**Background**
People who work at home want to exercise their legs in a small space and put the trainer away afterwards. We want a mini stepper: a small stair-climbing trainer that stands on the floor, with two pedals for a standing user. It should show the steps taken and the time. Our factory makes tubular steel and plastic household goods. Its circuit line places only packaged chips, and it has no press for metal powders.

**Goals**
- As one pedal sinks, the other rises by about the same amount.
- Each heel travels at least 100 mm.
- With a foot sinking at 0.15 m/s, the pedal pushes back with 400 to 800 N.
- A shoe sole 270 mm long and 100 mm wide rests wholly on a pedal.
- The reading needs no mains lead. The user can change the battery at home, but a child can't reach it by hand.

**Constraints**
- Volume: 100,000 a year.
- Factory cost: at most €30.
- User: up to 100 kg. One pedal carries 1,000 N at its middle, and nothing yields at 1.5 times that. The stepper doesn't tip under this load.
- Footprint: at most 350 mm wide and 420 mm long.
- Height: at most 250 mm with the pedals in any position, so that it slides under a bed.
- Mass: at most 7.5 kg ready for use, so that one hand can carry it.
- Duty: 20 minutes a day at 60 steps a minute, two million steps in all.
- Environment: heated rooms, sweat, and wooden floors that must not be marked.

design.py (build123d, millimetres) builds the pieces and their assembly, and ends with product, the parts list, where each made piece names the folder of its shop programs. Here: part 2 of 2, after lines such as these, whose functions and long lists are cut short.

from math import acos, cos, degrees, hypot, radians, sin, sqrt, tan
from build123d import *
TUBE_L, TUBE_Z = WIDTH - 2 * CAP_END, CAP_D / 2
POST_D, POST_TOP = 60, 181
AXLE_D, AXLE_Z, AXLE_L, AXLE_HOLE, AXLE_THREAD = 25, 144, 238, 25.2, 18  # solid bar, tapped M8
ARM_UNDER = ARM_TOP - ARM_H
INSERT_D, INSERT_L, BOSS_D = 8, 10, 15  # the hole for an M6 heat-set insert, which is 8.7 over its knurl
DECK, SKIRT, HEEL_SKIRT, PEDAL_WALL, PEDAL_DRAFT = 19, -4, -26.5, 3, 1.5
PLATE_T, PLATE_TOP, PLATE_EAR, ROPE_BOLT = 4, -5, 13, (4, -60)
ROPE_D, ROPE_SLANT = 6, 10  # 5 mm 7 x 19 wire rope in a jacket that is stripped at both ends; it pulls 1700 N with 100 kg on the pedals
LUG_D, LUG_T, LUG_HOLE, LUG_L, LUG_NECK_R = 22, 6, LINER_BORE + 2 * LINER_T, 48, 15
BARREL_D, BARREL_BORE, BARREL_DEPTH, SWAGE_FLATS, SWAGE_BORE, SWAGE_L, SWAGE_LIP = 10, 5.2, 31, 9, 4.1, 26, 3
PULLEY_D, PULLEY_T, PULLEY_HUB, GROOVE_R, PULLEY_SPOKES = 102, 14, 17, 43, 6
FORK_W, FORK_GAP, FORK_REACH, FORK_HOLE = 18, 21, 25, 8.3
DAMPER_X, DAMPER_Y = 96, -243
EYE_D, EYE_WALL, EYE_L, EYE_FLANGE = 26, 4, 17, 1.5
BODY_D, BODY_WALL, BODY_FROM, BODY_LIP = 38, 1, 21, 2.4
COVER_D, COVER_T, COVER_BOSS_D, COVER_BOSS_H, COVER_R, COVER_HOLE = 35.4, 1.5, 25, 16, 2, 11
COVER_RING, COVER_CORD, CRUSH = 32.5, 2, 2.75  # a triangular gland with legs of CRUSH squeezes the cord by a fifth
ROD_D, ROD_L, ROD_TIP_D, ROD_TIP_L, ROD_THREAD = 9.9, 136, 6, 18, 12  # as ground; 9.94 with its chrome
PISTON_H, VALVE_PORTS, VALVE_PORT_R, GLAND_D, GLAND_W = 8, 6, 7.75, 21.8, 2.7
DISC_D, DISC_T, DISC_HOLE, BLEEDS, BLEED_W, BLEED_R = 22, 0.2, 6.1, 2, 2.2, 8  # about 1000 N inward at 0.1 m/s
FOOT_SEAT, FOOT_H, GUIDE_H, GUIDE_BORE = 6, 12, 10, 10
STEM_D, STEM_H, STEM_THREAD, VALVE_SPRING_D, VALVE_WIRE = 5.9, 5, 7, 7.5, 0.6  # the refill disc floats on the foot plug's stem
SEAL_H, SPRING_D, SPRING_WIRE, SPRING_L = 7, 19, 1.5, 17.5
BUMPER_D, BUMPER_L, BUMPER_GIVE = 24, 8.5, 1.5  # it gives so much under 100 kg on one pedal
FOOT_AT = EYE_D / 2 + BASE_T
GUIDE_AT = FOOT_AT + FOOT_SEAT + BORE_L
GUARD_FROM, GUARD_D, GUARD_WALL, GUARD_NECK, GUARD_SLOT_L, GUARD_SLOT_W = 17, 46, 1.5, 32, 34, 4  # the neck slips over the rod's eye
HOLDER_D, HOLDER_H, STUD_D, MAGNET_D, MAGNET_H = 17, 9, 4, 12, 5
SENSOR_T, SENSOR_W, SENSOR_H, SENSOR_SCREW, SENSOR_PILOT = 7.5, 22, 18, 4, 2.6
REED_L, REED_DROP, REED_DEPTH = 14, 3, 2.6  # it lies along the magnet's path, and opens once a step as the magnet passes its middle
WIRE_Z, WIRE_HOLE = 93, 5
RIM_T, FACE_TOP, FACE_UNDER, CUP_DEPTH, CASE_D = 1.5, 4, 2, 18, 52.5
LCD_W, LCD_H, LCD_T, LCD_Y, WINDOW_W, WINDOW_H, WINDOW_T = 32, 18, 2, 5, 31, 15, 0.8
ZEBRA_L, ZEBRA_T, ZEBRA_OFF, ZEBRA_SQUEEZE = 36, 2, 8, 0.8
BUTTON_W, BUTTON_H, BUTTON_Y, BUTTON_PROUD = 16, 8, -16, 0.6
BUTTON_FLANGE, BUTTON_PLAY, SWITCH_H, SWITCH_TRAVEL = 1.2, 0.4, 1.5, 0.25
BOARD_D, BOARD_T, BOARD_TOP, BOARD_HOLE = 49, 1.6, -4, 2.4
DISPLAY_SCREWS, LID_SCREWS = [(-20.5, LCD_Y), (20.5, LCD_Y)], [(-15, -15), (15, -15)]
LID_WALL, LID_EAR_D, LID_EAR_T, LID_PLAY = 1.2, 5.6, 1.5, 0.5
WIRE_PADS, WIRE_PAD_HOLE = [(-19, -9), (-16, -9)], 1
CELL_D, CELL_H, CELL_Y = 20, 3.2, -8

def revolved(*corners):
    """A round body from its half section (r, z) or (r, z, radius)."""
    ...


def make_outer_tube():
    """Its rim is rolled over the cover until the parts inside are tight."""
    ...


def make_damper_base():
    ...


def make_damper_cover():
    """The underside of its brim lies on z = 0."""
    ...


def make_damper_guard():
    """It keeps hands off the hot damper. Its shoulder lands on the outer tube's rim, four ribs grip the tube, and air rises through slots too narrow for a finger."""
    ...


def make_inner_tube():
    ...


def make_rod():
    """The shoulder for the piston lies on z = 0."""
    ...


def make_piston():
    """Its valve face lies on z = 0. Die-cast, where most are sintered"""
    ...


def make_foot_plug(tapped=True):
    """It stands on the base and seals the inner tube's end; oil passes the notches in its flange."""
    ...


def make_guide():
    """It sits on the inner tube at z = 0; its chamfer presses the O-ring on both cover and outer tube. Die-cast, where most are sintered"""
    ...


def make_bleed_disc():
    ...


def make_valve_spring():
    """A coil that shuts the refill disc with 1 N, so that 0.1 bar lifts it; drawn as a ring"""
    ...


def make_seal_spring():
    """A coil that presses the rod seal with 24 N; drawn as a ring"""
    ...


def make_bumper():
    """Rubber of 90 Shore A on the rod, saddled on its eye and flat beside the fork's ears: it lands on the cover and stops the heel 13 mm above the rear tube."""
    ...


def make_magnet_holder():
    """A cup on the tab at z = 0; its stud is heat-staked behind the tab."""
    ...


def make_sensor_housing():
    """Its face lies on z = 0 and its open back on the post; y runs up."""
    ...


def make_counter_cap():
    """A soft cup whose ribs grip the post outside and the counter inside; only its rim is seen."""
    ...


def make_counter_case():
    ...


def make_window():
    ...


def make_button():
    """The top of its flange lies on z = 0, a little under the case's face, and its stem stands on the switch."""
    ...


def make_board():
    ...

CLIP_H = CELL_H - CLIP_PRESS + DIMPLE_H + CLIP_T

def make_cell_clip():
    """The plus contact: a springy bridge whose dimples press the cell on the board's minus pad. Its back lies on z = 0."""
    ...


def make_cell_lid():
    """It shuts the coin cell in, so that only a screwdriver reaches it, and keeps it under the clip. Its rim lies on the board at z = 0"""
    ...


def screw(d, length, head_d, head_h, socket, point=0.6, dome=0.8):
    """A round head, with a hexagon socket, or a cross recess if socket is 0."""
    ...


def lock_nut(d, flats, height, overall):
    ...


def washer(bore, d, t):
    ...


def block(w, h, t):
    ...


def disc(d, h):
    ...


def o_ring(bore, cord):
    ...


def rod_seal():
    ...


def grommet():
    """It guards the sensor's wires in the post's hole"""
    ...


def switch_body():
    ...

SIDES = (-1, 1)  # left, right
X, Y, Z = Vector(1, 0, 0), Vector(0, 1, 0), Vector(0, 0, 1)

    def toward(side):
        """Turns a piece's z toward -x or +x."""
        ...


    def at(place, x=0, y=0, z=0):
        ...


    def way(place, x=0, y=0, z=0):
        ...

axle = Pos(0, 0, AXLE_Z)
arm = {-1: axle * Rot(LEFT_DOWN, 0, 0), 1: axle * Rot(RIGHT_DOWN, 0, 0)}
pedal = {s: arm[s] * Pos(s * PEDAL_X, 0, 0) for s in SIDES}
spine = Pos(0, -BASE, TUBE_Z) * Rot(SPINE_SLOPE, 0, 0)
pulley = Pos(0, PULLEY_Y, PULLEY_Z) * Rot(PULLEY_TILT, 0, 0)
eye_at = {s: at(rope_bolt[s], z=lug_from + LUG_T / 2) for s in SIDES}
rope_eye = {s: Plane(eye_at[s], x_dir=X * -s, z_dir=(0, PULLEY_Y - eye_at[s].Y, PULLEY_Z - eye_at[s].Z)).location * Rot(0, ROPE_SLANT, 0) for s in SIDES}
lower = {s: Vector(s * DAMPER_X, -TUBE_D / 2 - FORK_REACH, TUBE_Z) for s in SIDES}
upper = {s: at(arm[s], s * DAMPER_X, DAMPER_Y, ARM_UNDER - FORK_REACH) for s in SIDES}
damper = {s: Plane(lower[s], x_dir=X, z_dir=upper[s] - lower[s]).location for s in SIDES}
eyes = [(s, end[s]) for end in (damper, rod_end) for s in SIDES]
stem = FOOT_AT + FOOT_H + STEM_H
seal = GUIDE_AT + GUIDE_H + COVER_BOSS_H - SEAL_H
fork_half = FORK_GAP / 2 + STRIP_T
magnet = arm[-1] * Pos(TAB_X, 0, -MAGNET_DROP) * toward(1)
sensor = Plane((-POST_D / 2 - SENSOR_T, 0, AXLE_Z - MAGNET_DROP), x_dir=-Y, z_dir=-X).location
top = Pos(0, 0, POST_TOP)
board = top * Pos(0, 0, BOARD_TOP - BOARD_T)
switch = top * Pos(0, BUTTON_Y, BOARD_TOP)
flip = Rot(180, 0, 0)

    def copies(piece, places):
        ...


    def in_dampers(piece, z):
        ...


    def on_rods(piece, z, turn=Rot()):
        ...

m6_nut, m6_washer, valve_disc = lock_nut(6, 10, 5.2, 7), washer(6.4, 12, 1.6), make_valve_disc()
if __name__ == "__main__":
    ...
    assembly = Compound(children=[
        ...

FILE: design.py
        *copies(screw(8, 40, 14, 4.4, 5), [eye * toward(s) * Pos(0, 0, fork_half) for s, eye in eyes]),  # Damper bolt
        *copies(lock_nut(8, 13, 6.8, 9.2), [eye * toward(-s) * Pos(0, 0, fork_half) for s, eye in eyes]),  # Damper nut
        *in_dampers(make_damper_base(), EYE_D / 2),  # Damper base
        *in_dampers(make_outer_tube(), BODY_FROM),  # Outer tube
        *in_dampers(make_foot_plug(), FOOT_AT),  # Foot plug
        *in_dampers(o_ring(21.5, 2), FOOT_AT + (FOOT_SEAT + FOOT_H) / 2),  # Foot ring
        *in_dampers(valve_disc, FOOT_AT + FOOT_H),  # Valve disc
        *in_dampers(make_valve_spring(), FOOT_AT + FOOT_H + DISC_T),  # Valve spring
        *in_dampers(washer(3.2, 9, 0.8), stem),  # Valve washer
        *in_dampers(screw(3, 6, 5.7, 1.65, 2, 0.3), stem + 0.8),  # Foot screw
        *in_dampers(make_inner_tube(), FOOT_AT + FOOT_SEAT),  # Inner tube
        *in_dampers(make_guide(), GUIDE_AT),  # Guide
        *in_dampers(make_seal_spring(), seal - 2 - SPRING_L),  # Seal spring
        *in_dampers(washer(10.5, 20, 2), seal - 2),  # Seal washer
        *in_dampers(rod_seal(), seal),  # Rod seal
        *in_dampers(o_ring(COVER_RING, COVER_CORD), GUIDE_AT + GUIDE_H - 0.4 * COVER_CORD),  # Cover ring
        *in_dampers(make_damper_cover(), GUIDE_AT + GUIDE_H),  # Damper cover
        *in_dampers(make_damper_guard(), GUARD_FROM),  # Damper guard
        *on_rods(make_rod(), 0),  # Rod
        *on_rods(make_bumper(), ROD_L - ROD_TIP_L - BUMPER_L),  # Bumper
        *on_rods(make_piston(), -PISTON_H, flip),  # Piston
        *on_rods(o_ring(21.5, 2), -PISTON_H / 2),  # Piston ring
        *on_rods(make_bleed_disc(), -PISTON_H - DISC_T),  # Bleed disc
        *on_rods(valve_disc, -PISTON_H - 2 * DISC_T),  # Valve disc
        *on_rods(m6_nut, -PISTON_H - 2 * DISC_T, flip),  # Piston nut
        magnet * make_magnet_holder(),  # Magnet holder
        magnet * Pos(0, 0, HOLDER_H - MAGNET_H) * disc(MAGNET_D, MAGNET_H),  # Magnet
        sensor * make_sensor_housing(),  # Sensor housing
        sensor * Pos(-REED_L / 2, -REED_DROP, -REED_DEPTH) * toward(1) * disc(2.2, REED_L),  # Reed switch
        sensor * Pos(0, SENSOR_SCREW, -3) * screw(2.9, 9.5, 5.5, 2.4, 0, 2),  # Sensor screw
        Pos(-POST_D / 2, 0, WIRE_Z) * toward(1) * grommet(),  # Grommet
        top * make_counter_cap(),  # Counter cap
        top * make_counter_case(),  # Counter case
        top * Pos(0, LCD_Y, FACE_TOP - WINDOW_T) * make_window(),  # Window
        top * Pos(0, BUTTON_Y, FACE_UNDER - BUTTON_PLAY) * make_button(),  # Button
        top * Pos(0, LCD_Y, FACE_UNDER - LCD_T) * block(LCD_W, LCD_H, LCD_T),  # Display
        *copies(block(ZEBRA_L, ZEBRA_T, FACE_UNDER - LCD_T - BOARD_TOP + ZEBRA_SQUEEZE), [top * Pos(0, LCD_Y + s * ZEBRA_OFF, BOARD_TOP - ZEBRA_SQUEEZE / 2) for s in SIDES]),  # Display connector
        board * make_board(),  # Board
        *copies(screw(2.2, 6.5, 4.2, 1.8, 0, 1.5), [board * Pos(x, y) * flip for x, y in DISPLAY_SCREWS]),  # Board screw
        switch * switch_body(),  # Switch
        switch * Pos(0, 0, 0.6) * disc(2, SWITCH_H - 0.6),  # Switch plunger
        board * Pos(0, CELL_Y, -CLIP_H) * make_cell_clip(),  # Cell clip
        board * Pos(0, CELL_Y, -CELL_H) * revolved((0, 0), (CELL_D / 2, 0, 0.8), (CELL_D / 2, CELL_H - 0.4, 0.5), (8.5, CELL_H), (0, CELL_H)),  # Cell
        board * make_cell_lid(),  # Cell lid
        *copies(screw(2.2, 8, 4.2, 1.8, 0, 1.5), [board * Pos(x, y, -LID_EAR_T) * flip for x, y in LID_SCREWS]),  # Lid screw
    ])

    def n(number, *names):
        return [f"{name}-{number}" for name in names]

    def put(names, side, travel=40):
        return {"put": names, "from": side, "travel": travel}

    def stack(names, side, travel=40):
        return [put([name], side, travel) for name in names]

    def made(material, finish, *names, **more):
        return {name: {"folder": name.lower().replace(" ", "_"), "material": material, "finish": finish, **more} for name in names}

    def bought(name, finish, material, grams, **more):
        return {"bought": name, "finish": finish, "material": material, "grams": grams, **more}

    def thread(male, d, pitch, start, end):
        return {"male": male, "d": d, "pitch": pitch, "from": [0, 0, start], "to": [0, 0, end]}

    def corner(length):
        """The angle at the axle between a damper's two eyes, when they are so far apart."""
        a, b = hypot(lower[1].Y, AXLE_Z - TUBE_Z), hypot(DAMPER_Y, ARM_UNDER - FORK_REACH)
        return degrees(acos((a**2 + b**2 - length**2) / (2 * a * b)))

    shut = seal + SEAL_H + COVER_T + BUMPER_L - BUMPER_GIVE + EYE_D / 2  # eye to eye, with the bumper squeezed on the cover
    fall = {s: corner((upper[s] - lower[s]).length) - corner(shut) for s in SIDES}
    GREY, BLACK, PLASTIC = "#a9aba5 paint", "#1c1c1e paint", "#202022 plastic"
    tact = bought("tact switch 5.2 x 5.2 x 1.5, 3.4 N, with return dome", "black plastic", "PA6", 0.02)
    normal, up_spine = way(pulley, z=1), way(spine, y=1)
    hands = [(1, -1, "left"), (2, 1, "right")]

    bodies = {"frame": [], "pulley": ["Pulley-1"], "button": n(1, "Button", "Switch plunger")}
    joins = [  # the welds' beads are not drawn
        *[["Post-1", other, "weld"] for other in n(1, "Floor tube", "Axle", "Spine")],
        ["Spine-1", "Floor tube-2", "weld"], ["Hanger-1", "Spine-1", "weld"], ["Pulley bracket-1", "Hanger-1", "weld"], ["Magnet tab-1", "Sleeve-1", "weld"],
        *[[f"Foot cap-{k + 1}", f"Floor tube-{k // 2 + 1}", "press"] for k in range(4)],
        *[[f"Pedal insert-{k + 1}", f"Pedal-{k // 2 + 1}", "press"] for k in range(4)],  # heat-set
        n(1, "Magnet holder", "Magnet tab") + ["stake"], n(1, "Magnet", "Magnet holder") + ["glue"], n(1, "Reed switch", "Sensor housing") + ["glue"],
        n(1, "Grommet", "Post") + ["press"], n(1, "Counter cap", "Post") + ["press"], n(1, "Counter case", "Counter cap") + ["press"], n(1, "Window", "Counter case") + ["glue"],
        n(1, "Switch", "Board") + ["solder"], n(1, "Cell clip", "Board") + ["solder"]]
    joints, loops, stops, side_steps = [], [], [], []

    for k, s, hand in hands:
        along, out, under = way(damper[s], z=1), X * s, way(arm[s], z=-1)
        pair = [2 * k - 1, 2 * k]
        screws, washers, inserts, bushes = ([f"{name}-{j}" for j in pair] for name in ("Pedal screw", "Pedal washer", "Pedal insert", "Pivot bush"))
        low_bushes, top_bushes = [f"Eye bush-{j}" for j in pair], [f"Eye bush-{j + 4}" for j in pair]
        top_fork, top_eye, top_sleeve, top_bolt, top_nut, piston_disc = n(k, "Arm fork") + n(k + 2, "Damper eye", "Eye sleeve", "Damper bolt", "Damper nut", "Valve disc")
        foot_valve = n(k, "Valve disc", "Valve spring", "Valve washer", "Foot screw")
        tab, magnet_parts = (["Magnet tab-1"], n(1, "Magnet holder", "Magnet")) if s < 0 else ([], [])
        bodies[f"{hand} arm"] = [top_fork, top_sleeve, top_bolt, top_nut, *screws, *washers, *inserts, *bushes, *tab, *magnet_parts] + n(
            k, "Sleeve", "Arm", "Rope plate", "Arm plug", "Pedal", "Rope bush", "Rope washer", "Rope nut", "Rope bolt")
        bodies[f"{hand} cylinder"] = low_bushes + foot_valve + n(k, "Damper eye", "Damper base", "Outer tube", "Foot plug", "Foot ring", "Inner tube", "Guide", "Seal spring", "Seal washer", "Rod seal", "Cover ring", "Damper cover", "Damper guard")
        bodies[f"{hand} rod"] = [top_eye, piston_disc, *top_bushes] + n(k, "Rod", "Bumper", "Piston", "Piston ring", "Bleed disc", "Piston nut")
        bodies[f"{hand} rope eye"] = n(k, "Rope eye", "Rope liner")
        joins += [
            [f"Fork-{k}", "Floor tube-1", "weld"], [top_fork, f"Arm-{k}", "weld"], [top_eye, f"Rod-{k}", "weld"],
            *[n(k, *two) + ["weld"] for two in (("Arm", "Sleeve"), ("Rope plate", "Sleeve"), ("Rope plate", "Arm"), ("Damper eye", "Damper base"), ("Damper base", "Outer tube"))],
            n(k, "Outer tube", "Damper cover") + ["stake"],
            *[n(k, *two) + ["press"] for two in (("Arm plug", "Arm"), ("Rod seal", "Damper cover"), ("Bumper", "Rod"), ("Rope liner", "Rope eye"), ("Damper guard", "Outer tube"))],
            n(k, "Dome cap", "End washer") + ["snap"]]
        joints += [
            {"name": hand, "type": "hinge", "on": "frame", "moves": f"{hand} arm", "at": axle.position, "axis": X, "range": [-fall[-s], fall[s]], "holds_by": "load"},
            {"name": f"{hand} swing", "type": "hinge", "on": "frame", "moves": f"{hand} cylinder", "at": lower[s], "axis": X},
            {"name": f"{hand} stroke", "type": "slide", "on": f"{hand} cylinder", "moves": f"{hand} rod", "at": upper[s], "axis": along},
            {"name": f"{hand} swivel", "type": "hinge", "on": f"{hand} arm", "moves": f"{hand} rope eye", "at": eye_at[s], "axis": X}]
        loops.append({"between": [f"{hand} rod", f"{hand} arm"], "at": upper[s], "axis": X})
        stops.append({"joint": hand, "at": fall[s], "between": n(k, "Bumper", "Damper cover")})
        side_steps += [
            {"group": f"{hand} lever", "steps": [
                {"put": n(k, "Sleeve")}, put(n(k, "Arm"), -Y), put(n(k, "Rope plate") + tab, under), put([top_fork], under),
                put(bushes[:1], -out), put(bushes[1:], out), put(n(k, "Arm plug"), way(arm[s], y=-1)), *stack(magnet_parts, X, 20),
                {"group": f"{hand} pedal", "steps": [{"put": n(k, "Pedal")}, put(inserts, under)]}, put([f"@{hand} pedal"], -under, 60), put(washers, under), put(screws, under)]},
            *stack([f"Spacer-{k}", f"@{hand} lever", *n(k, "End washer", "Split washer", "Axle screw", "Dome cap")], out, 110),
            put(n(k, "Rope bolt"), out, 30), put(n(k, "Rope bush"), -out, 24),
            {"group": f"{hand} rope end", "steps": [{"put": n(k, "Rope eye")}, put(n(k, "Rope liner"), -out)]}, {"put": [f"@{hand} rope end"], "path": [out * -19.8, Y * 80]},  # already swaged on the rope
            *stack(n(k, "Rope washer", "Rope nut"), -out, 17),
            {"group": f"{hand} damper", "steps": [
                {"put": n(k, "Outer tube")}, *stack(n(k, "Damper base", "Damper eye"), -along),
                {"group": f"{hand} bore", "steps": [{"put": n(k, "Foot plug")}, *stack([f"Foot ring-{k}", *foot_valve, f"Inner tube-{k}"], along)]},  # the screw is also set with thread locker
                put([f"@{hand} bore"], along, 150),  # then 92 ml of mineral oil, which is left out of the pieces
                {"group": f"{hand} plunger", "steps": [
                    {"put": n(k, "Rod")}, put([top_eye], along), *stack(n(k, "Bumper", "Damper cover", "Rod seal", "Cover ring", "Seal washer", "Seal spring", "Guide"), -along, 150),
                    *stack([*n(k, "Piston", "Piston ring", "Bleed disc"), piston_disc, f"Piston nut-{k}"], -along)]},
                put([f"@{hand} plunger"], along, 120), put([f"Damper guard-{k}"], along, 215), put([low_bushes[0], top_bushes[0]], -X), put([low_bushes[1], top_bushes[1]], X), put([f"Eye sleeve-{k}", top_sleeve], X)]},
            put([f"@{hand} damper"], way(damper[s], y=-1), 45), put([f"Damper bolt-{k}", top_bolt], out, 45), put([f"Damper nut-{k}", top_nut], -out, 15)]

    wrap = [[body, at(pulley * Rot(0, 0, angle), -GROOVE_R), way(pulley * Rot(0, 0, angle), y=-1)] for body, angle in (("frame", ROPE_SLANT), ("frame", 50), ("pulley", 90), ("frame", 130), ("frame", 180 - ROPE_SLANT))]
    # The rope ends in the eyes; its tips are listed with the arms that pull them
    rope_ends = [[[body, at(rope_eye[s], z=z), way(rope_eye[s], z=-s)] for body, z in ((f"{hand} arm", LUG_L - BARREL_DEPTH), (f"{hand} rope eye", LUG_L))][::-s] for k, s, hand in hands]
    leads = []  # a loop in the post lets the counter out for a new cell; the dab of hot melt that grips them on the board is left off
    for s, pad in zip(SIDES, WIRE_PADS):
        y = -0.6 * s
        leads.append([["frame", *point] for point in (
            (at(sensor, s * REED_L / 2, -REED_DROP, -REED_DEPTH), -Z), (at(sensor, -y, -SENSOR_H / 2 + 1, -REED_DEPTH), -Z),
            ([-POST_D / 2 - 1, y, WIRE_Z], X), ([4 - POST_D / 2, y, WIRE_Z], X), ([-10, 2 * y, WIRE_Z - 25], -Z), ([14, 2 * y - 8, WIRE_Z - 25], Z),
            ([2 * y, -19, AXLE_Z], Z), (at(top, -6, -3 + 2 * y, -CUP_DEPTH), Z), (at(top, -12, -6 + 2 * y, 4 - CUP_DEPTH), -X), (at(board, *pad), Z))])

    product = {
        "name": "Mini stepper",
        "yearly": 100000,
        "pieces": {
            **made("mild steel S235", GREY, "Floor tube", "Post", "Spine", "Hanger", "Pulley bracket", "Fork", "Arm fork", "Sleeve", "Arm", "Magnet tab"),
            **made("structural steel S355", GREY, "Rope plate"),
            **made("free-cutting steel 11SMnPb30", "blackened steel", "Rope bush"),
            **made("structural steel S355", GREY, "Axle", threads=[thread(False, 8, 1.25, s * AXLE_L / 2, s * (AXLE_L / 2 - AXLE_THREAD)) for s in SIDES]),
            **made("mild steel S235", "zinc steel", "End washer", "Pulley bush", "Eye sleeve"),
            **made("mild steel S235", "zinc steel", "Rope eye", set=True),
            **made("mild steel S235", BLACK, "Damper eye"),
            **made("mild steel S235", BLACK, "Outer tube", set=True),
            **made("steel DC01", BLACK, "Damper base", "Damper cover"),
            **made("mild steel S235", "steel", "Inner tube"),
            **made("steel C45", "chrome", "Rod", threads=[thread(True, ROD_TIP_D, 1, -ROD_TIP_L, ROD_THREAD - ROD_TIP_L)]),
            **made("zinc", "zinc", "Piston", "Guide"),
            **made("zinc", "zinc", "Foot plug", threads=[thread(False, 3, 0.5, FOOT_H + STEM_H, FOOT_H + STEM_H - STEM_THREAD)]),
            **made("spring steel", "steel", "Valve disc", "Bleed disc", flexible=True),
            **made("spring steel", "steel", "Seal spring", "Valve spring"),
            **made("phosphor bronze", "nickel", "Cell clip", flexible=True),
            **made("TPE", PLASTIC, "Foot cap", "Arm plug", "Counter cap"),
            **made("PP", PLASTIC, "Spacer", "Dome cap"),
            **made("PA6", PLASTIC, "Pivot bush", "Eye bush", "Pulley", "Damper guard"),
            **made("ABS", PLASTIC, "Magnet holder", set=True),
            **made("ABS", PLASTIC, "Pedal", "Sensor housing", "Counter case", "Cell lid"),
            **made("ABS", "#d8342c plastic", "Button"),
            **made("PC", "clear", "Window"),
            **made("rubber NBR", "black rubber", "Bumper"),
            **made("FR4", "green", "Board"),
            **{name: {"bought": size, **({"finish": "zinc steel"} if "7380" in size else {})} for name, size in {
                "Axle screw": "ISO7380 M8x16", "Pedal screw": "ISO4762 M6x12",
                "Pulley bolt": "ISO4017 M10x40", "Pulley nut": "ISO7040 M10", "Rope bolt": "ISO7380 M6x25", "Rope washer": "ISO7089 M6", "Rope nut": "ISO7040 M6",
                "Damper bolt": "ISO7380 M8x40", "Damper nut": "ISO7040 M8", "Foot screw": "ISO7380 M3x6", "Seal washer": "ISO7089 M10", "Piston nut": "ISO7040 M6",
                "Piston ring": "ORING 21.5x2", "Foot ring": "ORING 21.5x2", "Cover ring": "ORING 32.5x2", "Magnet": "MAGNET 12x5", "Sensor screw": "TAPPING 2.9x9.5", "Board screw": "TAPPING 2.2x6.5", "Lid screw": "TAPPING 2.2x8"}.items()},
            "Split washer": bought("split lock washer DIN 127 B8", "zinc steel", "spring steel", 2),
            "Pedal washer": bought("split lock washer DIN 7980 6", "zinc steel", "spring steel", 0.6),
            "Pedal insert": bought("brass heat-set insert M6 x 10, knurled, for an 8 mm hole", "brass", "brass", 1.8, threads=[thread(False, 6, 1, 0, -INSERT_L)]),
            "Valve washer": bought("large washer DIN 9021 M3", "steel", "steel", 0.3),
            "Rope liner": bought("flanged plain bearing ISO 3547 10 x 12 x 7, steel lined with PTFE", "blackened steel", "steel", 2.5),
            "Rod seal": bought("rod seal NBR 10 x 22 x 7", "black rubber", "rubber NBR", 3),
            "Grommet": bought("rubber grommet for a 5 mm hole, bore 3", "black rubber", "rubber NBR", 0.1),
            "Reed switch": bought("reed switch 2.2 x 14, normally open, 10 W", "clear", "glass", 0.2),
            "Display": bought("LCD glass 32 x 18, 4 digits, 4 commons, 3 V", "#9aa594 plastic", "glass", 3),
            "Display connector": bought("elastomer connector strip 36 x 2 x 4.8", "#c9a0a0 rubber", "silicone", 0.3),
            "Switch": tact, "Switch plunger": tact,
            "Cell": bought("coin cell CR2032 3 V", "nickel", "steel", 3)},
        "bodies": bodies,
        "joins": joins,
        "joints": joints + [
            {"name": "pulley", "type": "hinge", "on": "frame", "moves": "pulley", "at": pulley.position, "axis": normal},
            {"name": "button", "type": "slide", "on": "frame", "moves": "button", "at": switch.position, "axis": -Z, "range": [0, SWITCH_TRAVEL]}],
        "stops": stops,
        "bends": [n(k, "Bumper", "Damper cover") for k, s, hand in hands],
        "loops": loops,
        "couples": [
            {"follows": "right", "drive": "left", "ratio": -1, "cable": True},  # the rising pedal runs 4 % ahead at the stroke's end
            {"follows": "pulley", "drive": "left", "ratio": ROPE_BOLT[1] / GROOVE_R, "cable": True},
            *[{"follows": f"{hand} swivel", "drive": "left", "ratio": s, "cable": True} for k, s, hand in hands]],
        "cables": [
            {"d": ROPE_D, "finish": "steel", "through": rope_ends[0] + wrap + rope_ends[1]},
            *[{"d": 1.2, "finish": "black rubber", "through": lead} for lead in leads]],
        "order": [
            {"put": ["Floor tube-1"]}, put(["Post-1"], Z), put(["Axle-1"], X, 160), put(["Spine-1"], -up_spine), put(["Floor tube-2"], -up_spine),
            put(["Hanger-1"], -normal), put(["Pulley bracket-1"], X), put(["Fork-1", "Fork-2"], -Y),
            put(["Foot cap-1", "Foot cap-3"], -X), put(["Foot cap-2", "Foot cap-4"], X),
            {"group": "sheave", "steps": [{"put": ["Pulley-1"]}, put(["Pulley bush-1"], normal)]}, put(["@sheave"], X, 90), put(["Pulley bolt-1"], -normal, 45), put(["Pulley nut-1"], normal, 18),  # the rope lies in the groove by then
            {"group": "sensor", "steps": [{"put": ["Sensor housing-1"]}, put(["Reed switch-1"], X)]}, *stack(["Grommet-1", "@sensor", "Sensor screw-1"], -X),
            *side_steps,
            {"group": "counter", "steps": [
                {"put": ["Counter case-1"]}, put(["Window-1"], Z), put(n(1, "Button", "Display"), -Z), put(["Display connector-1", "Display connector-2"], -Z),
                {"group": "circuit", "steps": [{"put": ["Board-1"]}, put(n(1, "Switch", "Switch plunger"), Z), put(["Cell clip-1"], -Z), put(["Cell-1"], Y)]},
                put(["@circuit"], -Z), put(["Board screw-1", "Board screw-2"], -Z), put(["Cell lid-1"], -Z), put(["Lid screw-1", "Lid screw-2"], -Z)]},
            *stack(["Counter cap-1", "@counter"], Z)],
        "show": [*[{"move": {"left": angle}, "seconds": 1} for angle in (fall[-1], -fall[1]) * 2], {"move": {"left": 0}, "seconds": 0.8},
                 {"move": {"button": SWITCH_TRAVEL}, "seconds": 0.4}, {"move": {"button": 0}, "seconds": 0.4}],
        "carries": [{"on": ["Pedal-1", "Pedal-2"], "newtons": 1000}],
        "spec": {"size": [336, 403, 195], "grams": 6460, "volts": 3,
                 "loads": [{"on": "Pedal-1", "newtons": 1000, "way": -Z, "at": at(pedal[-1], 0, -200, DECK)}, {"in": "Inner tube-1", "bar": 40}]},
    }
